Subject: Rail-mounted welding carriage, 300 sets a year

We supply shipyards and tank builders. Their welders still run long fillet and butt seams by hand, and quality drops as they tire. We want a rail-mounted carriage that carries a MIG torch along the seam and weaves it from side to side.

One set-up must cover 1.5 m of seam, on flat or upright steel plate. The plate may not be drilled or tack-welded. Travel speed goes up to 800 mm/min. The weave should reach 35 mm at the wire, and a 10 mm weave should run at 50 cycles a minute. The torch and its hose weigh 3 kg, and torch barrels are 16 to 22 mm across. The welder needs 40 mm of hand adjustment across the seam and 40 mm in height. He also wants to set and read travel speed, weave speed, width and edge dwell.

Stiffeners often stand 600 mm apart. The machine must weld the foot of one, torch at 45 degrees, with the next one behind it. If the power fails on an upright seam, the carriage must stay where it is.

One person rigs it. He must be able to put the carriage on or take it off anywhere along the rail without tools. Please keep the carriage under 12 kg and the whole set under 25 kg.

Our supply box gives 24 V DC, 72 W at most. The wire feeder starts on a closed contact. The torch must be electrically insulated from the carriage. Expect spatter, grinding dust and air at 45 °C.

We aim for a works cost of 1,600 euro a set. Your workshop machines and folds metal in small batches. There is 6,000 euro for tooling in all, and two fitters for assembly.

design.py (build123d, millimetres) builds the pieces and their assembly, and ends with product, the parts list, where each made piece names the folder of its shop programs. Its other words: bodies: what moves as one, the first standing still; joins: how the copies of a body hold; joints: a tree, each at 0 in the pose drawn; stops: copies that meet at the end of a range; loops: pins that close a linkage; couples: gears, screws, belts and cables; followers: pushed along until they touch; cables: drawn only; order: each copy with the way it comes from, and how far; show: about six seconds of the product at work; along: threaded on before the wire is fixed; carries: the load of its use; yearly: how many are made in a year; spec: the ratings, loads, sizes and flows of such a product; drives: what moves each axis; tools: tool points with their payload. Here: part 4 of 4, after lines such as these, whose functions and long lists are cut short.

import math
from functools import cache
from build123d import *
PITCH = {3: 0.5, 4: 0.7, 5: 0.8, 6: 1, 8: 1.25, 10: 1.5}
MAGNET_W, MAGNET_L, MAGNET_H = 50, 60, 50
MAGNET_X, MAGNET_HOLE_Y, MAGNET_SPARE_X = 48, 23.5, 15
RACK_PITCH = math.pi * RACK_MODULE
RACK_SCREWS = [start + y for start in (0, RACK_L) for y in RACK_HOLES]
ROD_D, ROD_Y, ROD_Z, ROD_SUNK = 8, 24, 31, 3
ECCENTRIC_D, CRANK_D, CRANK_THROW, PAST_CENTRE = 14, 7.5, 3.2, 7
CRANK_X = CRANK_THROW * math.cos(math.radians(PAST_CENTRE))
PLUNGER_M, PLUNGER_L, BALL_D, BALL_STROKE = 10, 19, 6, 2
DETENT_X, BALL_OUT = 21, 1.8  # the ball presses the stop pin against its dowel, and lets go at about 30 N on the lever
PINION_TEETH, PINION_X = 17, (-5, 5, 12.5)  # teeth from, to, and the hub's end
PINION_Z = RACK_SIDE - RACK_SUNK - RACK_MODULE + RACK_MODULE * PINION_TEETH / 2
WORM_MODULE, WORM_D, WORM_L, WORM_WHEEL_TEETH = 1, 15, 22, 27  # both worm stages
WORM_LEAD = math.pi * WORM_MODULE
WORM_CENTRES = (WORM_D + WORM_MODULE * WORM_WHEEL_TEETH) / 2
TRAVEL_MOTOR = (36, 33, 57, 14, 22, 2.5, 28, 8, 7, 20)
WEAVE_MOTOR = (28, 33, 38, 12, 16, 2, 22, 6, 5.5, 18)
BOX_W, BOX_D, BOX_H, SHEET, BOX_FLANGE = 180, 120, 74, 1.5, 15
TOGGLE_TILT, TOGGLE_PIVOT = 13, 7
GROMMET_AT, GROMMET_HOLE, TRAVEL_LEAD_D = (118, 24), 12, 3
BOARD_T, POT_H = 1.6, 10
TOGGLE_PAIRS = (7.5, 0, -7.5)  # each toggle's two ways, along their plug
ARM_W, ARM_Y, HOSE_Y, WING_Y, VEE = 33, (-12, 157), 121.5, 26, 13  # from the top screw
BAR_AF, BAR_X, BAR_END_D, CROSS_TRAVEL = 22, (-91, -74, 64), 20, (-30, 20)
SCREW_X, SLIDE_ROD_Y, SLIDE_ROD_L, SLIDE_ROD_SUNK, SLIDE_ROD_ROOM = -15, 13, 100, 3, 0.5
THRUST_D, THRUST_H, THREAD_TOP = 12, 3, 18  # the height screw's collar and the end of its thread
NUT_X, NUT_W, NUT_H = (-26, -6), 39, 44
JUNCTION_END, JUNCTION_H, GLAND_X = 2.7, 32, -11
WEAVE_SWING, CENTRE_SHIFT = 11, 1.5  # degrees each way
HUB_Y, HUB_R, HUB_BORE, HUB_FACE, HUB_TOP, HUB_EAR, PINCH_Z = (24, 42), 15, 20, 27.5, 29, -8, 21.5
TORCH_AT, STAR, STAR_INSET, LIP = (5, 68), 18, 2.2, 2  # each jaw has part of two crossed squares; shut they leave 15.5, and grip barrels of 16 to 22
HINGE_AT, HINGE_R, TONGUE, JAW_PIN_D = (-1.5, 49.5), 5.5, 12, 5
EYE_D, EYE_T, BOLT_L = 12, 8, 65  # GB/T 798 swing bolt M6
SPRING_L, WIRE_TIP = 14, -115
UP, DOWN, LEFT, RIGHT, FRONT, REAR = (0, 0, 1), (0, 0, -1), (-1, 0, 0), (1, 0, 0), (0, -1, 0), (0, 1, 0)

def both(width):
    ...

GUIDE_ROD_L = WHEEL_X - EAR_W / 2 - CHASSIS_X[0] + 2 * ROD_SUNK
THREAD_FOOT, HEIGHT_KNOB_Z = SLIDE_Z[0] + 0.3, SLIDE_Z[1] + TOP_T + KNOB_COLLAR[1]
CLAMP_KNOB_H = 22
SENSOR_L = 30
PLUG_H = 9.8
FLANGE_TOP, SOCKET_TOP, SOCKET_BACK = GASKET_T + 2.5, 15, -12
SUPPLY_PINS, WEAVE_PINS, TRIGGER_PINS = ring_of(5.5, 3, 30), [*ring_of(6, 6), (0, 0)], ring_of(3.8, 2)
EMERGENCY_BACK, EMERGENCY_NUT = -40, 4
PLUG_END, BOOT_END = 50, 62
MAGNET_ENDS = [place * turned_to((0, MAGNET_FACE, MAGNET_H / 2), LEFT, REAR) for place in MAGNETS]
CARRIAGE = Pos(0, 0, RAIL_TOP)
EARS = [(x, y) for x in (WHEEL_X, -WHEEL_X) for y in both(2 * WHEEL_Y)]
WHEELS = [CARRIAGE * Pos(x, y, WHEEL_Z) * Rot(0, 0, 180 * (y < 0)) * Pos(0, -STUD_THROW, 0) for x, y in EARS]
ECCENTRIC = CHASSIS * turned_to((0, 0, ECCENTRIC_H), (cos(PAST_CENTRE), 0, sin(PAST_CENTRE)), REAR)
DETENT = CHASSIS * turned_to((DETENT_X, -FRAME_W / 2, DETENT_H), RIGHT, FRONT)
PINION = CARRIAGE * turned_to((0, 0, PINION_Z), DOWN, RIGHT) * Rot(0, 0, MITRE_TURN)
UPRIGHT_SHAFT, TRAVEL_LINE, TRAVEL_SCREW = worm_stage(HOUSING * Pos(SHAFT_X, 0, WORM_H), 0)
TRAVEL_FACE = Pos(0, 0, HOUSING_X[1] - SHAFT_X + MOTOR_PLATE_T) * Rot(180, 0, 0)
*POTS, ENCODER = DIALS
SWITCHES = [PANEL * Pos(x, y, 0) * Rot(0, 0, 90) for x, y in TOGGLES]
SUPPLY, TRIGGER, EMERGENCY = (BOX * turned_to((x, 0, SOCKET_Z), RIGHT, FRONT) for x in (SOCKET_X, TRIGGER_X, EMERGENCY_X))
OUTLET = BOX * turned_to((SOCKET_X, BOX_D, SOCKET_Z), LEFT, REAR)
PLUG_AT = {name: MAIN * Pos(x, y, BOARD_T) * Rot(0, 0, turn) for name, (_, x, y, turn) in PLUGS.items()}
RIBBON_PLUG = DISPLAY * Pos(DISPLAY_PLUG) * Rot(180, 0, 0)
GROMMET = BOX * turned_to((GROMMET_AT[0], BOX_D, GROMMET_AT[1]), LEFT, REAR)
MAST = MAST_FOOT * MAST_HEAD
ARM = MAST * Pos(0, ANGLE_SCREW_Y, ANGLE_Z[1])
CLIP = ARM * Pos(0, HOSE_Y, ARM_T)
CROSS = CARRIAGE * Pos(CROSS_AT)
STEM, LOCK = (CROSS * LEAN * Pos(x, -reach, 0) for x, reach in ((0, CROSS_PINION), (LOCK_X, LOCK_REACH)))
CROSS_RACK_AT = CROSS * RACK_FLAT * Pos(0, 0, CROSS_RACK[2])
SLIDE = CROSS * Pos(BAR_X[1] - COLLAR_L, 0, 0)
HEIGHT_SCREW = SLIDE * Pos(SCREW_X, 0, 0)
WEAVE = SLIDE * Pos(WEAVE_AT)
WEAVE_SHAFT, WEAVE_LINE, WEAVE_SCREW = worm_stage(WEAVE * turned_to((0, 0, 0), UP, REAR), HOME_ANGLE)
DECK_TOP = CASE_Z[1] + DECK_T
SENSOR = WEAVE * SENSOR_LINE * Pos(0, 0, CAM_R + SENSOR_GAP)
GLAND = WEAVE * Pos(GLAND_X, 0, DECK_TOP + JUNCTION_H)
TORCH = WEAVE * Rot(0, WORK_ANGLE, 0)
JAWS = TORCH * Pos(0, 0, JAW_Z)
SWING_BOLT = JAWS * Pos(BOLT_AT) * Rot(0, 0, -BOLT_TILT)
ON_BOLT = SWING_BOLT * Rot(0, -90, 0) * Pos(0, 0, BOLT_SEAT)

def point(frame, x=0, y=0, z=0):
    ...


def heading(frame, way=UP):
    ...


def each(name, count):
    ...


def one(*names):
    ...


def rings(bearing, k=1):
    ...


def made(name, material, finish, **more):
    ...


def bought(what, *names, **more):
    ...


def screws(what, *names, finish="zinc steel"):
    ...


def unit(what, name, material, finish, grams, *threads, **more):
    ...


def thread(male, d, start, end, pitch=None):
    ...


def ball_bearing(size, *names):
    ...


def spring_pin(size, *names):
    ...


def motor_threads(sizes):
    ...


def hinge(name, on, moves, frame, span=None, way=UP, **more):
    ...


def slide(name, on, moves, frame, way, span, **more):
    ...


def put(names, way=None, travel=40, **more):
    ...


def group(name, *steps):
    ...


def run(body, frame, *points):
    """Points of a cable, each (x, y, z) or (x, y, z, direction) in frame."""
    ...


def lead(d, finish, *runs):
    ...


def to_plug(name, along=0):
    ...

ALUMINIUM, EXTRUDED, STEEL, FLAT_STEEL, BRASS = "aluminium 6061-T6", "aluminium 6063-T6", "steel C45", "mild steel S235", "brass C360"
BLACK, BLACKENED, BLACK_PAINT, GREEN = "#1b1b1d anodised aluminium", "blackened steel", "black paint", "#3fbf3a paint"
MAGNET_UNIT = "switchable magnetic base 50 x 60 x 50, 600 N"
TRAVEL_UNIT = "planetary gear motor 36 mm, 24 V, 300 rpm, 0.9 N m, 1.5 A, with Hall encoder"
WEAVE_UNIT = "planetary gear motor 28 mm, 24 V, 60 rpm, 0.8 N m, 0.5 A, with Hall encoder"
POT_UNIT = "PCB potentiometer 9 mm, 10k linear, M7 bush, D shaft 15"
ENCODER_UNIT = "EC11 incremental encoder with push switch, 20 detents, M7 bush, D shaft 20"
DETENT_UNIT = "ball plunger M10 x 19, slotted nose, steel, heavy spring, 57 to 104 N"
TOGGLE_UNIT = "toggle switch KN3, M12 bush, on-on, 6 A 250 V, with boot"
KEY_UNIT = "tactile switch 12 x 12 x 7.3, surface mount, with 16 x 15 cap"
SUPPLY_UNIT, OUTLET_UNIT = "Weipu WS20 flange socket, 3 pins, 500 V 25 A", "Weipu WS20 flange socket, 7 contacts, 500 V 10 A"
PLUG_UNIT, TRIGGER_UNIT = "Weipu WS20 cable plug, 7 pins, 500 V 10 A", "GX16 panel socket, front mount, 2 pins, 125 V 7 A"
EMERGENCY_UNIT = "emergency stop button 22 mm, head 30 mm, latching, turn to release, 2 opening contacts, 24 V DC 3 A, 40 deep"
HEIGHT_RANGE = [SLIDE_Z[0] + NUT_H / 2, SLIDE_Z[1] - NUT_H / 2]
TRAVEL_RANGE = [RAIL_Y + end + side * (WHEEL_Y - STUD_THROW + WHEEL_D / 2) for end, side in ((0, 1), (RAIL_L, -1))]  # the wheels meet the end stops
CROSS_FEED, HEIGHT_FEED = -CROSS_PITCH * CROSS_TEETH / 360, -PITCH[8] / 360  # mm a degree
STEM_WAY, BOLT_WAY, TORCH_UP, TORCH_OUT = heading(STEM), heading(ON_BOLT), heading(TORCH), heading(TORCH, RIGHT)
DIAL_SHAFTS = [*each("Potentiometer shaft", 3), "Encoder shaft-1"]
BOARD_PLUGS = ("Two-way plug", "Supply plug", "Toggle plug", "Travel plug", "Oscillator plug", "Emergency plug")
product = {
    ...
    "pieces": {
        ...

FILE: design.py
        **made("Pinion bush", BRASS, "brass", threads=[thread(True, 18, -2, -9, 1)]), **made("Knob stem", ALUMINIUM, BLACK), **made("Bar washer", ALUMINIUM, "aluminium"),
        **made("Collar", ALUMINIUM, "aluminium"), **made("Slide body", EXTRUDED, BLACK), **made("Top plate", ALUMINIUM, BLACK), **made("Bottom plate", ALUMINIUM, BLACK),
        **made("Slide nut", BRASS, "brass", threads=[thread(False, 8, (SCREW_X, 0, 20 - NUT_H / 2), (SCREW_X, 0, -NUT_H / 2))]),
        **made("Height screw", "stainless steel 303", "steel", threads=[thread(True, 8, THREAD_FOOT, THREAD_TOP)]),
        **made("Knob collar", ALUMINIUM, "aluminium"), **made("Bracket", EXTRUDED, BLACK),
        **made("Weave case", ALUMINIUM, BLACK), **made("Weave cover", ALUMINIUM, BLACK), **made("Deck", ALUMINIUM, BLACK), **made("Motor sleeve", ALUMINIUM, BLACK),
        **made("Junction box", ALUMINIUM, BLACK), **made("Weave worm", "alloy steel 42CrMo4", "steel"), **made("Weave shaft", "stainless steel 303", "steel"),
        **made("Home cam", FLAT_STEEL, BLACKENED), **made("Hub bush", "phenolic laminate", "#c77f45 plastic"), **made("Hub", ALUMINIUM, "aluminium"), **made("Torch arm", ALUMINIUM, "aluminium"),
        **made("Insulator", "phenolic laminate", "#d0622c plastic"), **made("Screw bush", "phenolic laminate", "#8a5a3c plastic"),
        **made("Fixed jaw", ALUMINIUM, "aluminium"), **made("Moving jaw", "aluminium 7075-T6", "aluminium"), **made("Clamp spring", "stainless steel 304", "steel"),

        **screws("ISO4762 M3x8", "Rack screw", finish=BLACKENED), **screws("ISO4762 M3x8", "Cross rack screw"), **screws("ISO4762 M3x10", "Travel motor screw"),
        **screws("ISO4762 M3x16", "Top plate screw"), **screws("ISO4762 M3x40", "Junction screw", finish=BLACKENED),
        **screws("ISO4762 M4x10", "Cross stop screw"), **screws("ISO4762 M4x12", "Motor plate screw", "Nut screw", "Bracket screw"),
        **screws("ISO4762 M4x16", "Magnet screw", "Cross housing screw", "Sleeve screw"), **screws("ISO4762 M4x35", "Shield screw", finish=BLACKENED),
        **screws("ISO4762 M5x12", "Box screw", "Upright screw", "Mast foot screw"), **screws("ISO4762 M5x14", "Arm screw"), **screws("ISO4762 M5x20", "Jaw screw", "End stop screw"),
        **screws("ISO4762 M5x25", "Block screw", "Housing screw"), **screws("ISO4762 M6x16", "Hub pinch screw"), **screws("ISO4762 M6x25", "Bridge screw", "Collar pinch screw"),
        **screws("ISO4762 M10x20", "Mast screw"), **screws("ISO4762 M10x55", "Grip bolt"),
        **screws("ISO10642 M3x8", "Socket screw"), **screws("ISO10642 M3x10", "Weave motor screw"),
        **screws("ISO7380 M3x6", "Grease screw", finish=BLACKENED), **screws("ISO7380 M3x12", "Bottom plate screw", finish=BLACKENED),
        **screws("ISO10642 M3x16", "Weave cover screw", finish=BLACKENED), **screws("ISO10642 M4x12", "Short rod screw", "Bar screw", "Bush screw", finish=BLACKENED),
        **screws("ISO10642 M4x25", "Long rod screw"), **screws("ISO10642 M5x16", "Side screw", "Collar screw", finish=BLACKENED),
        **screws("ISO7045 M3x5", "Rating screw"), **screws("ISO7045 M3x6", "Main board screw", "Display board screw"),
        **screws("ISO7045 M4x8", "Worm cover screw", "Cover screw", "Panel screw"),
        **bought("ISO4026 M4x5", "Travel set screw", "Weave set screw"), **bought("ISO4032 M6", "Clip nut", finish=BLACK_PAINT),
        **bought("ISO7040 M8", "Stud nut"), **bought("DIN1587 M10", "Dome nut"), **bought("ISO4032 M10", "Mast nut", finish=BLACK_PAINT), **bought("ISO4035 M5x0.5", "Home switch nut"),
        **bought("ISO7089 M4", "Worm cover washer", "Cover washer"), **bought("ISO7089 M5", "Jaw washer", "Arm washer"), **bought("ISO7089 M6", "Lock washer", "Collar washer", "Clamp washer"),
        **bought("ISO7089 M8", "Stud washer"), **bought("ISO7089 M10", "Grip washer"),
        **bought("ISO2338 4x12", "Housing dowel", "Block dowel"), **bought("ISO2338 6x100", "Slide rod"),
        **bought("CLINCH M3", "Rating nut", "Socket nut"), **bought("CLINCH M4", "Clinch nut"), **bought("STANDOFF M3x8", "Floor standoff"), **bought("STANDOFF M3x12", "Panel standoff"),
        **bought("GLAND M12", "Gland", finish="black plastic"),
        **ball_bearing(6800, "Wheel", "Upright", "Weave"), **ball_bearing(698, "Pinion"), **ball_bearing(608, "Travel tip", "Weave tip"), **ball_bearing(6901, "Upright foot", "Travel hub", "Weave hub"),
        **spring_pin("3 x 12", "Lever pin"), **spring_pin("3 x 16", "Stem pin", "Knob pin"), **spring_pin("3 x 18", "Pinion pin"), **spring_pin("3 x 20", "Mitre pin"),
        **spring_pin("3 x 22", "Worm wheel pin"), **spring_pin("5 x 28", "Jaw pin"), **spring_pin("6 x 30", "Stop pin"),
        **unit("hardened dowel pin 4 m6 x 16, steel, ISO 8734", "Stop dowel", "hardened steel, 60 HRC", "steel", 1.6),
        **unit("shim ring 17 x 24 x 0.5, steel, DIN 988", "Worm shim", "steel strip, cold rolled", "steel", 0.9),
        **unit("shim ring 17 x 24 x 0.15, steel, DIN 988", "Travel shim", "steel strip, cold rolled", "steel", 0.3),
        **unit(f"ground guide shaft 8 g6 x {GUIDE_ROD_L:g}, tapped M4 at both ends", "Guide rod", "hardened shaft steel", "steel", 31,
               thread(False, 4, 0, 10.5), thread(False, 4, GUIDE_ROD_L, GUIDE_ROD_L - 10.5)),
        **unit("large washer ISO 7093 M6", "Wing washer", "zinc steel", "zinc steel", 2.8),
        **unit("wing screw M6 x 25, American form", "Wing screw", "zinc steel", "zinc steel", 12, thread(True, 6, 0, -25)),
        **unit("swing bolt GB/T 798 M6 x 65, long thread", "Swing bolt", "zinc steel", "zinc steel", 18, thread(True, 6, (-25, 0, 0), (-BOLT_L, 0, 0))),
        **unit("countersunk cross recess screw ISO 7046 M3 x 10", "Lid screw", "zinc steel", "zinc steel", 0.6, thread(True, 3, -2, -10)),
        **unit("mitre gear, module 1.5, 20 teeth, face 8, bore 10, case-hardened, cross-drilled", "Mitre gear", "case-hardening steel 16MnCr5", "steel", 44),
        **unit("throated worm wheel, module 1, 27 teeth, for a single-start right-hand worm of 15 mm, bore 10, cross-drilled", "Worm wheel", "phosphor bronze", "bronze", 55),
        **unit(DETENT_UNIT, "Detent plunger", "mild steel", BLACKENED, 8.9, thread(True, PLUNGER_M, 0, -PLUNGER_L)), **unit(DETENT_UNIT, "Detent ball", "hardened steel", "steel", 0.9),
        **unit("adjustable clamping lever M6 x 30, lever 63 mm", "Lock lever", "zinc", BLACK_PAINT, 70, thread(True, 6, 0, -30)),
        **unit("adjustable clamping lever with a plain bore 8 H7, lever 63 mm, cross-drilled", "Clamp lever", "zinc", BLACK_PAINT, 60),
        **unit("seven-lobe knob 40, bore 8, cross-drilled", "Star knob", "PA6-GF30", "black plastic", 22),
        **unit("six-lobe knob 36, M6 through bush", "Clamp knob", "PA6-GF30", "black plastic", 20, thread(False, 6, 0, CLAMP_KNOB_H)),
        **unit(MAGNET_UNIT, "Magnet", "cast iron", "#c8252a paint", 880, *[thread(False, 4, (0, y, MAGNET_H), (0, y, MAGNET_H - 10)) for y in both(2 * MAGNET_HOLE_Y)]),
        **unit(MAGNET_UNIT, "Magnet plate", "ABS", "black plastic", 5), **unit(MAGNET_UNIT, "Magnet bezel", "zinc steel", "zinc steel", 8),
        **unit(MAGNET_UNIT, "Magnet knob", "ABS", "#d8303a plastic", 5),
        **unit("eye bolt DIN 580 M8, 1.4 kN", "Rail eye", "mild steel", "zinc steel", 60, thread(True, 8, 0, -13)),
        **unit(TRAVEL_UNIT, "Travel motor", "steel and zinc", "zinc steel", 385, *motor_threads(TRAVEL_MOTOR)), **unit(TRAVEL_UNIT, "Travel motor shaft", STEEL, "steel", 11),
        **unit(WEAVE_UNIT, "Weave motor", "steel and zinc", "zinc steel", 176, *motor_threads(WEAVE_MOTOR)), **unit(WEAVE_UNIT, "Weave motor shaft", STEEL, "steel", 5),
        **unit("inductive proximity switch M5 x 0.5, 1 mm, flush, NPN, 10 to 30 V", "Home switch", "stainless steel 303", "steel", 4, thread(True, 5, 0, SENSOR_L - 4, 0.5)),
        **unit(POT_UNIT, "Potentiometer", "zinc steel", "zinc steel", 3.4, thread(True, 7, POT_H + 0.5, POT_H + 5, 0.75)), **unit(POT_UNIT, "Potentiometer shaft", "aluminium", "aluminium", 1.1),
        **unit(ENCODER_UNIT, "Encoder", "zinc steel", "zinc steel", 4.5), **unit(ENCODER_UNIT, "Encoder shaft", "aluminium", "aluminium", 1.4),
        **unit("potentiometer nut M7 x 0.75", "Potentiometer nut", "brass", "nickel", 0.7, thread(False, 7, 0, 2, 0.75)),
        **unit("knurled aluminium control knob 15 x 16 for a 6 mm D shaft", "Dial knob", "aluminium with a plastic insert", "#e0a020 gold", 4),
        **unit(TOGGLE_UNIT, "Toggle", "bakelite", "black plastic", 18, thread(True, 12, 0, 10, 1)), **unit(TOGGLE_UNIT, "Toggle lever", "brass", "chrome", 3.5),
        **unit("toggle switch nut M12 x 1", "Toggle nut", "brass", "nickel", 3, thread(False, 12, 0, 3, 1)),
        **unit("toggle switch half boot M12 x 1", "Toggle boot", "rubber", "black rubber", 0.8, thread(False, 12, 0, 4.5, 1)),
        **unit(KEY_UNIT, "Pattern key", "PA6", "black plastic", 1), **unit(KEY_UNIT, "Key cap", "ABS", "#93aabb plastic", 1),
        **unit("JST XH plug and header, 2 ways, 3 A", "Two-way plug", "PA6", "white plastic", 0.4), **unit("JST XH plug and header, 6 ways, 3 A", "Travel plug", "PA6", "white plastic", 1),
        **unit("JST XH plug and header, 3 ways, 3 A", "Supply plug", "PA6", "white plastic", 0.5), **unit("JST XH plug and header, 8 ways, 3 A", "Toggle plug", "PA6", "white plastic", 1.2),
        **unit("JST XH plug and header, 7 ways, 3 A", "Oscillator plug", "PA6", "white plastic", 1.1), **unit("JST XH plug and header, 4 ways, 3 A", "Emergency plug", "PA6", "white plastic", 0.7), **unit("JST XH plug and header, 12 ways, 3 A", "Display plug", "PA6", "white plastic", 1.8),
        **unit(SUPPLY_UNIT, "Supply socket", "zinc", "chrome", 30), **unit(SUPPLY_UNIT, "Supply socket insert", "PPS-GF40", "black plastic", 6), **unit(SUPPLY_UNIT, "Supply socket pins", "brass", "gold", 4),
        **unit(OUTLET_UNIT, "Weave socket", "zinc", "chrome", 30, thread(True, 24, 5, SOCKET_TOP, 1)), **unit(OUTLET_UNIT, "Weave socket insert", "PPS-GF40", "black plastic", 6),
        **unit(OUTLET_UNIT, "Weave socket pins", "brass", "gold", 3),
        **unit("Weipu WS20 flange gasket with dust cap", "Supply cap", "rubber", "black rubber", 5), **unit("Weipu WS20 flange gasket with dust cap, beside the plug", "Weave cap", "rubber", "black rubber", 5),
        **unit(PLUG_UNIT, "Weave plug", "zinc", "chrome", 55, thread(False, 24, 8, SOCKET_TOP, 1)), **unit(PLUG_UNIT, "Plug boot", "rubber", "black rubber", 1.3),
        **unit(TRIGGER_UNIT, "Trigger socket", "zinc", "nickel", 9, thread(True, 16, 0, -8, 1)), **unit(TRIGGER_UNIT, "Trigger socket insert", "PBT-GF30", "black plastic", 1.2),
        **unit(TRIGGER_UNIT, "Trigger socket pins", "brass", "brass", 0.9), **unit("GX16 nut M16 x 1", "Trigger socket nut", "brass", "nickel", 2, thread(False, 16, 0, 2.5, 1)),
        **unit(EMERGENCY_UNIT, "Emergency button", "PA6", "#f2c500 plastic", 50, thread(True, 22, 0, -12, 1)), **unit(EMERGENCY_UNIT, "Emergency head", "PA6", "#d8202a plastic", 12),
        **unit("emergency stop button nut M22 x 1", "Emergency nut", "PA6", "black plastic", 6, thread(False, 22, 0, EMERGENCY_NUT, 1)),
        **unit("rubber grommet, blind, for a 12 mm hole, 12 x 8, 1.5 mm panel", "Grommet", "rubber", "black rubber", 0.9, flexible=True),
    },
    "bodies": {
        "track": ["Rail-1", *each("End stop", 2), *each("End stop screw", 4), *each("Rail eye", 2), *each("Rack", 2), *each("Rack screw", len(RACK_SCREWS)), *each("Bridge", 3), *each("Bridge screw", 6), *each("Magnet screw", 12),
                  *[copy for name in ("Magnet", "Magnet plate", "Magnet bezel") for copy in each(name, 6)]],
        **{f"magnet switch {k}": [f"Magnet knob-{k}"] for k in range(1, 7)},
        "carriage": [
            *one("Chassis plate", "Fixed block", "Side plate", "Shield", "Gear housing", "Lid", "Worm cover", "Motor plate", "Travel motor", "Travel tip bearing outer", "Travel hub bearing outer",
                 "Travel shim", "Upright bearing outer", "Upright foot bearing outer", "Detent plunger", "Box front", "Box rear", "Cover end", "Panel gasket", "Encoder",
                 "Box", "Backing plate", "Main board", *BOARD_PLUGS, "Panel", "Overlay", "Digit window", "Display board", "Pattern key", "Key cap", "Rating plate", "Grommet", "Motor cover",
                 "Supply socket", "Supply socket insert", "Supply socket pins", "Supply cap", "Weave socket", "Weave socket insert", "Weave socket pins", "Weave cap", "Weave plug", "Plug boot",
                 "Trigger socket", "Trigger socket insert", "Trigger socket pins", "Trigger socket nut", "Emergency button", "Emergency head", "Emergency nut", "Upright", "Grip", "Grip bolt", "Grip washer", "Dome nut",
                 "Mast foot", "Cross housing", "Cross stop screw", "Pinion bush", "Lock washer", "Lock lever"),
            *[copy for name in ("Housing dowel", "Block dowel", "Stop dowel", "Block screw", "Guide rod", "Long rod screw", "Short rod screw", "Side screw", "Wheel spacer", "Wheel stud", "Stud washer", "Stud nut",
                                "Pinion bearing outer", "Display plug", "Cover washer", "Cover screw", "Mast foot screw") for copy in each(name, 2)],
            *[copy for name in ("Toggle", "Toggle nut", "Toggle boot", "Potentiometer", "Potentiometer nut") for copy in each(name, 3)],
            *[copy for name in ("Wheel bearing inner", "Shield spacer", "Shield screw", "Housing screw", "Lid screw", "Worm cover screw", "Motor plate screw", "Travel motor screw", "Box screw", "Clinch nut",
                                "Floor standoff", "Main board screw", "Panel screw", "Window", "Panel standoff", "Display board screw", "Worm cover washer", "Rating screw", "Rating nut",
                                "Upright screw", "Cross housing screw") for copy in each(name, 4)],
            *each("Socket screw", 6), *each("Socket nut", 6)],
        "mast": ["Mast angle-1", *each("Mast nut", 2), *each("Mast screw", 2)],
        "mast arm": ["Mast arm-1", *each("Clip nut", 2), *each("Wing washer", 2), *each("Wing screw", 2)],
        "hose clip": one("Hose clip"),
        "carrier": ["Carrier-1", *each("Wheel bearing inner", 8)[4:],
                    *[copy for name in ("Wheel spacer", "Wheel stud", "Stud washer", "Stud nut") for copy in each(name, 4)[2:]]],
        "eccentric": one("Eccentric shaft", "Stop pin", "Clamp lever", "Lever pin"),
        "detent ball": one("Detent ball"),
        **{f"wheel {k}": [f"Wheel-{k}", f"Wheel bearing outer-{2 * k - 1}", f"Wheel bearing outer-{2 * k}"] for k in range(1, 5)},
        "pinion shaft": [*one("Pinion shaft", "Pinion", "Pinion pin"), *each("Pinion bearing inner", 2), "Mitre gear-2", "Mitre pin-2"],
        "upright shaft": one("Upright shaft", "Worm wheel", "Worm wheel pin", "Mitre gear", "Mitre pin", "Upright bearing inner", "Upright foot bearing inner"),
        "travel worm": one("Travel worm", "Travel motor shaft", "Travel set screw", "Travel tip bearing inner", "Travel hub bearing inner"),
        **{f"dial {k}": [shaft, f"Dial knob-{k}"] for k, shaft in enumerate(DIAL_SHAFTS, 1)},
        **{f"toggle {k}": [f"Toggle lever-{k}"] for k in range(1, 4)},
        "cross knob": one("Cross pinion", "Knob stem", "Stem pin", "Star knob", "Knob pin"),
        "cross bar": [*one("Cross bar", "Cross rack", "Bar washer", "Bar screw"), *each("Cross rack screw", 2)],
        "height slide": [*one("Collar", "Collar washer", "Collar pinch screw", "Slide body", "Top plate", "Bottom plate"), *each("Collar screw", 2), *each("Slide rod", 2),
                         *each("Top plate screw", 4), *each("Bottom plate screw", 4)],
        "height screw": ["Height screw-1", "Knob collar-1", "Star knob-2", "Knob pin-2"],
        "oscillator": [*one("Slide nut", "Bracket", "Weave case", "Weave cover", "Deck", "Weave motor", "Weave tip bearing outer", "Weave hub bearing outer", "Worm shim", "Home switch", "Home switch nut",
                            "Motor sleeve", "Junction box", "Gland", "Grease screw"), *each("Weave bearing outer", 2),
                       *[copy for name in ("Nut screw", "Bracket screw", "Weave cover screw", "Weave motor screw", "Sleeve screw", "Junction screw") for copy in each(name, 4)]],
        "weave worm": one("Weave worm", "Weave motor shaft", "Weave set screw", "Weave tip bearing inner", "Weave hub bearing inner"),
        "weave shaft": [*one("Weave shaft", "Home cam", "Hub bush", "Bush screw"), "Worm wheel-2", "Worm wheel pin-2", *each("Weave bearing inner", 2)],
        "torch clamp": [*one("Hub", "Hub pinch screw", "Torch arm", "Insulator", "Fixed jaw"), "Jaw pin-2",
                        *[copy for name in ("Arm washer", "Arm screw", "Screw bush", "Jaw washer", "Jaw screw") for copy in each(name, 2)]],
        "jaw": one("Moving jaw", "Jaw pin"),
        "swing bolt": one("Swing bolt"),
        "clamp knob": [*one("Clamp knob", "Clamp spring"), *each("Clamp washer", 2)],  # spring and washers lie loose on the bolt, and the spring lengthens by 3 as the knob is undone
    },
    "joins": [
        *[[copy, "Chassis plate-1", "press"] for name in ("Housing dowel", "Block dowel", "Stop dowel") for copy in each(name, 2)],
        *[[f"Wheel bearing outer-{k + 1}", f"Wheel-{k // 2 + 1}", "press"] for k in range(8)],
        *[[f"{bearing} bearing inner-{k}", f"{shaft}-1", "press"] for bearing, k, shaft in (
            ("Upright", 1, "Upright shaft"), ("Upright foot", 1, "Upright shaft"), ("Pinion", 1, "Pinion shaft"), ("Pinion", 2, "Pinion shaft"),
            ("Weave", 1, "Weave shaft"), ("Weave", 2, "Weave shaft"), ("Travel hub", 1, "Travel worm"), ("Weave hub", 1, "Weave worm"))],
        *[[pin, host, "press"] for pin, hosts in (
            ("Stop pin-1", ["Eccentric shaft-1"]), ("Lever pin-1", one("Eccentric shaft", "Clamp lever")),
            ("Worm wheel pin-1", one("Upright shaft", "Worm wheel")), ("Worm wheel pin-2", ["Weave shaft-1", "Worm wheel-2", "Home cam-1"]),
            ("Mitre pin-1", one("Upright shaft", "Mitre gear")), ("Mitre pin-2", ["Pinion shaft-1", "Mitre gear-2"]), ("Pinion pin-1", one("Pinion shaft", "Pinion")),
            ("Stem pin-1", one("Cross pinion", "Knob stem")), ("Knob pin-1", one("Knob stem", "Star knob")), ("Knob pin-2", ["Height screw-1", "Star knob-2"]),
            ("Jaw pin-1", ["Moving jaw-1"]), ("Jaw pin-2", ["Fixed jaw-1"])) for host in hosts],
        ["Box front-1", "Box-1", "weld"], ["Box rear-1", "Box-1", "weld"], ["Cover end-1", "Motor cover-1", "weld"], ["Grommet-1", "Box rear-1", "snap"],
        *[[copy, "Box-1", "press"] for copy in (*each("Clinch nut", 4), *each("Floor standoff", 4))],
        *[[copy, "Box front-1", "press"] for copy in (*each("Rating nut", 4), *each("Socket nut", 3))],
        *[[copy, "Box rear-1", "press"] for copy in each("Socket nut", 6)[3:]],
        *[[copy, "Panel-1", "press"] for copy in each("Panel standoff", 4)],
        *[[copy, "Panel-1", "glue"] for copy in ("Overlay-1", "Panel gasket-1", "Digit window-1", *each("Window", 4))],
        *[[copy, "Main board-1", "solder"] for copy in one(*BOARD_PLUGS, "Display plug")],
        *[[copy, "Display board-1", "solder"] for copy in (*each("Potentiometer", 3), "Encoder-1", "Pattern key-1", "Display plug-2")],
        *[[f"Dial knob-{k}", shaft, "press"] for k, shaft in enumerate(DIAL_SHAFTS, 1)],
        *[[copy, "Mast angle-1", "weld"] for copy in each("Mast nut", 2)],
        *[[copy, "Mast arm-1", "weld"] for copy in each("Clip nut", 2)],
    ],
    "joints": [
        slide("travel", "track", "carriage", CARRIAGE * Pos(0, 0, PINION_Z), REAR, TRAVEL_RANGE),
        *[hinge(f"magnet switch {k + 1}", "track", f"magnet switch {k + 1}", place, [0, 90]) for k, place in enumerate(MAGNET_ENDS)],
        hinge("wheel clamp", "carriage", "eccentric", ECCENTRIC, [0, 180 + 2 * PAST_CENTRE], holds_by=one("Detent ball", "Stop pin")),
        slide("detent", "carriage", "detent ball", DETENT, UP, [-BALL_OUT, BALL_STROKE - BALL_OUT]),
        slide("carrier", "carriage", "carrier", CARRIAGE * Pos(0, ROD_Y, ROD_Z), RIGHT, [-CRANK_THROW - CRANK_X, CRANK_THROW - CRANK_X]),
        *[hinge(f"wheel {k + 1}", "carriage" if k < 2 else "carrier", f"wheel {k + 1}", place) for k, place in enumerate(WHEELS)],
        hinge("pinion shaft", "carriage", "pinion shaft", PINION),
        hinge("upright shaft", "carriage", "upright shaft", UPRIGHT_SHAFT),
        hinge("travel worm", "carriage", "travel worm", TRAVEL_LINE),
        *[hinge(f"dial {k + 1}", "carriage", f"dial {k + 1}", place, [-150, 150]) for k, place in enumerate(POTS)],
        hinge("dial 4", "carriage", "dial 4", ENCODER),
        *[hinge(f"toggle {k + 1}", "carriage", f"toggle {k + 1}", place * Pos(0, 0, TOGGLE_PIVOT), [-2 * TOGGLE_TILT, 0], REAR) for k, place in enumerate(SWITCHES)],
        hinge("mast tilt", "carriage", "mast", MAST, [-146, 146], REAR, holds_by=one("Mast angle", "Mast foot")),
        hinge("mast swing", "mast", "mast arm", ARM, [-180, 180], holds_by=one("Mast arm", "Mast angle")),
        hinge("hose clip", "mast arm", "hose clip", CLIP * Pos(0, -WING_Y, 0), [0, 335], DOWN, holds_by=one("Hose clip", "Mast arm")),
        hinge("cross knob", "carriage", "cross knob", STEM, [x / CROSS_FEED for x in reversed(CROSS_TRAVEL)]),
        slide("cross slide", "carriage", "cross bar", CROSS, RIGHT, list(CROSS_TRAVEL), holds_by=one("Cross housing", "Cross bar")),
        # The collar itself turns all round; on a flat plate the torch clamp and the motor meet the work at these angles
        hinge("swivel", "cross bar", "height slide", SLIDE, [-36, 240], RIGHT, holds_by=one("Collar", "Cross bar")),
        hinge("height knob", "height slide", "height screw", HEIGHT_SCREW, [z / HEIGHT_FEED for z in reversed(HEIGHT_RANGE)]),
        slide("height", "height slide", "oscillator", HEIGHT_SCREW, UP, HEIGHT_RANGE),
        hinge("weave", "oscillator", "weave shaft", WEAVE_SHAFT, [-WEAVE_SWING - CENTRE_SHIFT, WEAVE_SWING + CENTRE_SHIFT]),
        hinge("weave worm", "oscillator", "weave worm", WEAVE_LINE),
        hinge("work angle", "weave shaft", "torch clamp", WEAVE_SHAFT * Pos(0, 0, sum(HUB_Y) / 2), holds_by=one("Hub", "Hub bush")),
        hinge("swing bolt", "torch clamp", "swing bolt", SWING_BOLT, [-26, 117], DOWN, after={"clamp knob": 3600}),
        {**hinge("clamp knob", "swing bolt", "clamp knob", ON_BOLT, [0, 30 * 360], comes_out=True), "type": "screw", "pitch": PITCH[6]},
        hinge("jaw", "torch clamp", "jaw", JAWS * Pos(HINGE_AT), [0, 175], after={"clamp knob": 1800, "swing bolt": 90}),
    ],
    "stops": [
        {"joint": "wheel clamp", "at": 0, "between": ["Stop pin-1", "Stop dowel-1"]},
        {"joint": "wheel clamp", "at": 180 + 2 * PAST_CENTRE, "between": ["Stop pin-1", "Stop dowel-2"]},
        *[{"joint": "cross slide", "at": x, "between": one("Cross bar", "Cross stop screw")} for x in CROSS_TRAVEL],
        *[{"joint": "height", "at": z, "between": one("Slide nut", plate)} for z, plate in zip(HEIGHT_RANGE, ("Bottom plate", "Top plate"))],
        {"joint": "jaw", "at": 0, "between": one("Moving jaw", "Fixed jaw")},
        *[{"joint": "travel", "at": y, "between": [f"Wheel-{k}", f"End stop-{k}"]} for k, y in enumerate(TRAVEL_RANGE, 1)],
    ],
    "loops": [{"type": "slot", "between": ["carrier", "eccentric"], "at": point(ECCENTRIC, CRANK_THROW), "axis": REAR, "along": UP}],
    "followers": [{"joint": "detent", "between": one("Detent ball", "Stop pin"), "toward": 1}],
    "couples": [
        # The pinion runs on from the first rack to the second
        {"follows": "pinion shaft", "drive": "travel", "ratio": -360 / (RACK_PITCH * PINION_TEETH), "between": one("Pinion", "Rack")},
        {"follows": "upright shaft", "drive": "pinion shaft", "ratio": 1, "between": each("Mitre gear", 2)},
        {"follows": "travel worm", "drive": "upright shaft", "ratio": WORM_WHEEL_TEETH, "between": one("Travel worm", "Worm wheel")},
        *[{"follows": f"wheel {k}", "drive": "travel", "friction": True, "between": [f"Wheel-{k}", "Rail-1"]} for k in range(1, 5)],
        {"follows": "cross slide", "drive": "cross knob", "ratio": CROSS_FEED, "between": one("Cross rack", "Cross pinion")},
        {"follows": "height", "drive": "height knob", "ratio": HEIGHT_FEED, "between": one("Slide nut", "Height screw")},
        {"follows": "weave worm", "drive": "weave", "ratio": WORM_WHEEL_TEETH, "between": ["Weave worm-1", "Worm wheel-2"]},
    ],
    # The 27:1 worms pass 38% greased and 27% nearly dry. Then 0.9 N m gives 590 to 420 N at the rack, and 0.8 N m gives 8.2 to 5.8 N m at the weave shaft.
    # The drivers' current limits set the peaks; speeds are without load.
    "drives": [
        {"joint": "travel", "by": one("Travel motor", "Travel motor shaft"), "rated": 350, "peak": 550, "speed": 17.3},
        {"joint": "weave", "by": one("Weave motor", "Weave motor shaft"), "rated": 5, "peak": 7.5, "speed": 13.3},
    ],
    "carries": [{"on": ["Fixed jaw-1"], "newtons": 30}],
    "tools": [{"on": "Fixed jaw-1", "at": point(TORCH, *TORCH_AT, WIRE_TIP), "payload_kg": 3}],
    # Rails: 24 V, 2.6 A at most, from the separate 3 A mains box through the 3-pin socket, a 3 A fuse in a holder and a surge diode; 5 V, 0.5 A and 12 V, 30 mA from the main board.
    # Motor rail: 24 V through the start-stop toggle, which cuts the travel and the arc relay's coil at once. The weld toggle lies in the coil's feed too.
    # Weave rail: 24 V through a transistor that a timer of its own opens 3 s after the stop or the centring dial's last click; the controller can't hold it on.
    # Travel motor (1.5 A, limited to 1.78 A) and its encoder: DRV8871 and two filtered inputs, by the 6-core lead through the grommet.
    # Weave motor (0.5 A, limited to 0.64 A), its encoder and the home switch (both on 12 V): DRV8871 and three filtered inputs, by the 7-core cable from the rear socket.
    # Wire feeder: relay contact with a snubber on the 2-pin socket. Direction toggle: a filtered input. Readouts, dials and key: the 12-core lead to the display board.
    # Emergency button: one contact in the motor rail, ahead of the start-stop toggle, and one in the weave rail.
    # Stall: with no pulse from the driven travel motor's encoder for 0.5 s, the controller shuts its driver and a transistor in the relay coil's feed.
    # After a stall or the emergency button both stay shut until the start-stop toggle has been to stop; after the button the weave's driver does too.
    # Both worms lock themselves, so there are no brakes; there is no fan, and no mains voltage on the carriage.
    "cables": [
        lead(7, "black rubber",
             run("oscillator", GLAND, (0, 0, -14, UP), (0, 0, 22, UP), (3, 3, 58), (5, 58, 92)),
             run("carriage", CARRIAGE, (-178, 92, 232), (-106, 76, 285)),
             run("mast arm", CLIP, (-40, 0, -5), (0, 0, -7.9, RIGHT), (60, 2, -9)),
             run("carriage", CARRIAGE, (90, 84, 281), (132, 127, 256), (148, 162, 234), (146, 203, 175), (147, 188, 128), (159, 110, 108)),
             run("carriage", OUTLET, (0, 0, BOOT_END, DOWN), (0, 0, SOCKET_TOP, DOWN))),
        lead(2.5, "black rubber",
             run("oscillator", WEAVE, (WORM_CENTRES - 6, 0, DECK_TOP + sum(WEAVE_MOTOR[1:4]) + 3, LEFT), (WORM_CENTRES - 16.5, 0, DECK_TOP + 76, DOWN),
                 (WORM_CENTRES - 16.5, 0, DECK_TOP + 18, DOWN), (-4, 0, DECK_TOP + 8, LEFT), (GLAND_X, 0, DECK_TOP + JUNCTION_H - 14, UP))),
        lead(2, "grey plastic", run("oscillator", SENSOR, (0, 0, SENSOR_L, UP)), run("oscillator", GLAND, (0, 0, -14, UP))),
        lead(TRAVEL_LEAD_D, "black rubber", run("carriage", TRAVEL_LINE * TRAVEL_FACE, (-8, 0, -sum(TRAVEL_MOTOR[1:4]) - 2, DOWN)),
             run("carriage", GROMMET, (0, 0, 2, DOWN), (0, 0, -6, DOWN)), run("carriage", PLUG_AT["travel"], (8, 0, 22)), to_plug("travel")),
        lead(4, "red plastic", run("carriage", SUPPLY, (*SUPPLY_PINS[1], SOCKET_BACK - 5, DOWN)), run("carriage", PLUG_AT["supply"], (0, -12, 27)), to_plug("supply")),
        lead(4, "black plastic", run("carriage", OUTLET, (0, 0, SOCKET_BACK - 5, DOWN)), run("carriage", PLUG_AT["weave"], (0, -12, 27)), to_plug("weave")),
        lead(3, "yellow plastic", run("carriage", TRIGGER, (*TRIGGER_PINS[1], -12, DOWN)), to_plug("trigger")),
        lead(3, "white plastic", run("carriage", EMERGENCY, (0, 0, EMERGENCY_BACK, DOWN)), to_plug("emergency")),
        *[lead(3, "blue plastic", run("carriage", place, (0, 0, -25, DOWN)), run("carriage", PLUG_AT["toggles"], (along, -12, 26)), to_plug("toggles", along))
          for place, along in zip(SWITCHES, TOGGLE_PAIRS)],
        lead(4, "grey plastic", run("carriage", RIBBON_PLUG, (0, 0, PLUG_H, UP)), run("carriage", PLUG_AT["display"], (0, -14, 28)), to_plug("display")),
    ],

    # Thread locker goes on the set screws, the stop screw, the plunger, the pinion bush and the screws in the ends of cross bar and weave shaft; gears and slides are greased.
    # Bearings are pressed on their shafts by the inner ring, and slide into their seats. The worms are screwed in through their wheels. The stud nuts take 12 N m.
    "order": [
        put("Rail-1"), put("Rack-1", UP), put("Rack-2", UP), put(each("Rack screw", len(RACK_SCREWS)), UP),
        put(each("Bridge", 3), DOWN), put(each("Bridge screw", 6), DOWN),
        *[put([f"{name}-{k}" for name in ("Magnet", "Magnet plate", "Magnet bezel", "Magnet knob")], (side, 0, 0), 60) for k, side in zip(range(1, 7), (-1, 1) * 3)],
        put(each("Magnet screw", 12), UP),
        *[step for k, way in ((1, FRONT), (2, REAR)) for step in (
            put(f"End stop-{k}", way), put(each("End stop screw", 4)[2 * k - 2:2 * k], way), put(f"Rail eye-{k}", way))],
        group("worm drive", put(one("Travel motor", "Travel motor shaft")), put("Motor plate-1", LEFT), put(each("Travel motor screw", 4), LEFT), put("Travel shim-1", LEFT),
              group("travel worm", put("Travel worm-1"), put(rings("Travel hub"), RIGHT, 15)),
              put("@travel worm", LEFT), put("Travel set screw-1", heading(TRAVEL_SCREW, RIGHT), 25)),
        group("upright shaft", put("Upright shaft-1"), put("Worm wheel-1", UP), put("Worm wheel pin-1", RIGHT), put(rings("Upright"), UP, 15), put(rings("Upright foot"), DOWN)),
        group("running gear", put("Carrier-1"), put("Pinion-1", UP, 60), put("Mitre gear-2", path=[[7, 0, 0], [0, 0, 60]]), put("Pinion shaft-1", RIGHT, 100),
              put("Pinion pin-1", heading(PINION, LEFT), 50), put("Mitre pin-2", heading(PINION, LEFT), 50, aside={"Carrier-1": [-5, 0, 0]}),
              put(rings("Pinion", 1), LEFT, 15), put(rings("Pinion", 2), RIGHT, 15), put(each("Guide rod", 2), LEFT, 90),
              put("Fixed block-1", RIGHT), put(each("Long rod screw", 2), RIGHT), put("Side plate-1", LEFT), put(each("Short rod screw", 2), LEFT)),
        group("motor cover", put("Motor cover-1"), put("Cover end-1", RIGHT)),
        group("box", put("Box-1"), put("Box front-1", FRONT), put("Box rear-1", REAR),
              *[put(each("Clinch nut", 4)[k:k + 2], path=[[0, 0, -5], [x, 0, 0], [0, 0, 20]]) for k, x in ((0, 20), (2, -20))],
              *[put(nuts, path=[[0, y, 0], [x, 0, 0], [0, 0, 80]]) for nuts, x, y in ((each("Rating nut", 4), 20, 15), (each("Socket nut", 3), -20, 15), (each("Socket nut", 6)[3:], -20, -15))],
              put(each("Floor standoff", 4), DOWN, 20)),
        group("main board", put("Main board-1"), put(one(*BOARD_PLUGS, "Display plug"), UP, 15)),
        group("display board", put("Display board-1"), *[put([f"Potentiometer-{k}", f"Potentiometer shaft-{k}"], UP, 20) for k in range(1, 4)],
              put(one("Encoder", "Encoder shaft"), UP, 20), put(one("Pattern key", "Key cap"), UP, 20), put("Display plug-2", DOWN, 15)),
        group("panel", put("Panel-1"), put(each("Panel standoff", 4), UP, 20), put([*each("Window", 4), "Digit window-1"], UP, 10), put("Overlay-1", UP, 10), put("Panel gasket-1", DOWN, 20),
              put("@display board", DOWN), put(each("Display board screw", 4), DOWN), put(each("Potentiometer nut", 3), UP), put(each("Dial knob", 4), UP),
              *[put([f"Toggle-{k}", f"Toggle lever-{k}"], DOWN) for k in range(1, 4)], put(each("Toggle nut", 3), UP), put(each("Toggle boot", 3), UP)),
        group("cross bar", put("Cross bar-1"), put("Cross rack-1", heading(CROSS_RACK_AT)), put(each("Cross rack screw", 2), heading(CROSS_RACK_AT))),
        group("cross slide", put("Cross housing-1"), put("@cross bar", LEFT, 130), put("Cross stop screw-1", REAR), put("Cross pinion-1", STEM_WAY), put("Pinion bush-1", STEM_WAY)),
        group("handle", put("Upright-1"), put("Grip-1", FRONT), put("Grip bolt-1", FRONT, 120), put("Grip washer-1", REAR), put("Dome nut-1", REAR)),
        group("mast arm", put("Mast arm-1"), put(each("Clip nut", 2), heading(ARM, DOWN))),
        group("mast", put("Mast angle-1"), put("Mast nut-1", heading(MAST, REAR), 50), put("Mast nut-2", heading(MAST, REAR), 50), put("Mast foot-1", heading(MAST, FRONT)),
              put("Mast screw-1", heading(MAST, FRONT)), put("@mast arm", heading(ARM)), put("Mast screw-2", heading(ARM)), put("Hose clip-1", heading(ARM)),
              put(each("Wing washer", 2), heading(ARM)), put(each("Wing screw", 2), heading(ARM))),
        group("weave drive", put(one("Weave motor", "Weave motor shaft")), put("Deck-1", DOWN), put(each("Weave motor screw", 4), DOWN), put("Worm shim-1", DOWN),
              group("weave worm", put("Weave worm-1"), put(rings("Weave hub"), UP, 15)),
              put("@weave worm", DOWN), put("Weave set screw-1", heading(WEAVE_SCREW, RIGHT))),
        group("weave shaft", put("Weave shaft-1"), put("Worm wheel-2", REAR, 50), put("Home cam-1", REAR), put("Worm wheel pin-2", heading(WEAVE_SHAFT, RIGHT)),
              put(rings("Weave", 1), FRONT, 15), put(rings("Weave", 2), REAR)),
        group("junction box", put("Junction box-1"), put("Gland-1", UP)),
        group("oscillator", put("Weave case-1"), put(rings("Weave tip"), UP, 60), put("@weave shaft", REAR, 45), put("Weave cover-1", REAR), put(each("Weave cover screw", 4), REAR),
              put("@weave drive", UP, 55, lead=WORM_LEAD, at=point(WEAVE_LINE)), put("Grease screw-1", FRONT), put("Home switch-1", heading(SENSOR), 60), put("Home switch nut-1", heading(SENSOR), 60),
              put("Motor sleeve-1", UP, 100), put(each("Sleeve screw", 4), UP, 100), put("@junction box", UP, 100), put(each("Junction screw", 4), UP, 100),
              put("Hub bush-1", REAR), put("Bush screw-1", REAR), put("Bracket-1", FRONT), put(each("Bracket screw", 4), FRONT, 60)),
        group("torch clamp", put("Fixed jaw-1"), put("Moving jaw-1", heading(TORCH, LEFT)), put("Swing bolt-1", REAR), put(each("Jaw pin", 2), TORCH_UP),
              put("Clamp washer-1", BOLT_WAY, 55), put("Clamp spring-1", BOLT_WAY, 55), put("Clamp washer-2", BOLT_WAY), put("Clamp knob-1", BOLT_WAY),
              put("Insulator-1", TORCH_OUT), put("Torch arm-1", TORCH_OUT), put(each("Screw bush", 2), TORCH_OUT), put(each("Jaw washer", 2), TORCH_OUT), put(each("Jaw screw", 2), TORCH_OUT),
              put("Hub-1", FRONT), put(each("Arm washer", 2), TORCH_OUT), put(each("Arm screw", 2), TORCH_OUT)),
        group("slide nut", put("Slide nut-1"), put("Height screw-1", UP, 90)),
        group("chassis", put("Chassis plate-1"), put(each("Housing dowel", 2), UP), put(each("Block dowel", 2), DOWN), put(each("Stop dowel", 2), FRONT), put(one("Detent plunger", "Detent ball"), FRONT),
              put("Eccentric shaft-1", REAR, 80), put("Stop pin-1", heading(ECCENTRIC, RIGHT), 60), put("Clamp lever-1", REAR), put("Lever pin-1", heading(ECCENTRIC, RIGHT), 60),
              put("Gear housing-1", UP), put(each("Housing screw", 4), DOWN), put(rings("Travel tip"), RIGHT, 95),
              put("@upright shaft", UP, 110), put("Lid-1", UP), put(each("Lid screw", 4), UP), put("Mitre gear-1", DOWN), put("Mitre pin-1", LEFT, 60),
              put("@running gear", DOWN, 80), put(each("Block screw", 2), UP), put(each("Side screw", 2), LEFT),
              put("@worm drive", RIGHT, 60, lead=WORM_LEAD, at=point(TRAVEL_LINE)), put(each("Motor plate screw", 4), RIGHT, 120),
              put("Worm cover-1", LEFT), put(each("Worm cover washer", 4), LEFT), put(each("Worm cover screw", 4), LEFT)),
        put("@chassis", UP, 80),
        *[step for k, (x, _) in enumerate(EARS, 1) for step in (
            group(f"wheel {k}", put(f"Wheel-{k}"), put(rings("Wheel", 2 * k - 1), DOWN, 15), put(f"Wheel spacer-{k}", UP), put(rings("Wheel", 2 * k), UP, 15)),
            put(f"@wheel {k}", RIGHT if x > 0 else LEFT, 35), put(f"Wheel stud-{k}", DOWN, 52))],
        *[put([f"{name}-{k + 1}" for k, (_, y) in enumerate(EARS) if y * side > 0], path=[[0, 0, 14], [0, side * 12, 0]]) for name in ("Stud washer", "Stud nut") for side in (-1, 1)],
        put("@box", FRONT, 70), put("Backing plate-1", path=[[BOX_FLANGE, 0, 0], [0, 0, 80]]), put(each("Box screw", 4), path=[[25, 0, 0], [0, 0, 90]]), put("Grommet-1", path=[[0, -12, 0], [0, 0, 70]]),
        put("@main board", UP, 80), put(each("Main board screw", 4), UP, 80), put("Rating plate-1", FRONT), put(each("Rating screw", 4), FRONT),
        put("Supply cap-1", FRONT), put(one("Supply socket", "Supply socket insert", "Supply socket pins"), FRONT), put(each("Socket screw", 3), FRONT),
        put("Weave cap-1", REAR), put(one("Weave socket", "Weave socket insert", "Weave socket pins"), REAR, 70), put(each("Socket screw", 6)[3:], REAR, 70),
        put(one("Trigger socket", "Trigger socket insert", "Trigger socket pins"), FRONT), put("Trigger socket nut-1", path=[[0, 15, 0], [0, 0, 60]]),
        put(one("Emergency button", "Emergency head"), FRONT, 60), put("Emergency nut-1", path=[[0, 50, 0], [0, 0, 80]]),
        put("@panel", UP, 50), put(each("Panel screw", 4), UP), put("@motor cover", REAR, 60), put(each("Cover washer", 2), UP), put(each("Cover screw", 2), UP),
        put("@cross slide", FRONT, 100), put(each("Cross housing screw", 4), FRONT, 60), put("Knob stem-1", STEM_WAY), put("Stem pin-1", LEFT, 60),
        put("Star knob-1", STEM_WAY), put("Knob pin-1", LEFT, 60), put("Lock washer-1", STEM_WAY, 100), put("Lock lever-1", STEM_WAY, 100),
        put("@mast", FRONT, 200), put(each("Mast foot screw", 2), FRONT), put("@handle", REAR, 110), put(each("Upright screw", 4), REAR),
        put(each("Shield spacer", 4), LEFT), put("Shield-1", LEFT), put(each("Shield screw", 4), LEFT, 50),
        put("Collar-1", LEFT), put("Bar washer-1", LEFT), put("Bar screw-1", LEFT), put("Collar washer-1", UP), put("Collar pinch screw-1", UP), put("Slide body-1", LEFT), put(each("Collar screw", 2), LEFT),
        put("Bottom plate-1", DOWN), put(each("Bottom plate screw", 4), DOWN), put(each("Slide rod", 2), UP, 110), put("@slide nut", UP, 110),
        put("Top plate-1", UP), put(each("Top plate screw", 4), UP), put("Knob collar-1", UP), put("Star knob-2", UP), put("Knob pin-2", LEFT),
        put("@oscillator", LEFT), put(each("Nut screw", 4), LEFT, 90), put("@torch clamp", REAR), put("Hub pinch screw-1", heading(TORCH, LEFT)),
        put(one("Weave plug", "Plug boot"), REAR, 60),
    ],
    "show": [
        {"move": {"cross knob": 100, "height knob": 2880}, "seconds": 1.5},
        {"move": {"travel": 13, "weave": WEAVE_SWING}, "seconds": 0.85, "steady": True},
        *[{"move": {"travel": 13 + 26 * k, "weave": WEAVE_SWING * (-1) ** k}, "seconds": 1.7, "steady": True} for k in range(1, 4)],
    ],
    "spec": {"grams": 10600 + 10800, "volts": 24, "watts": 72},
}
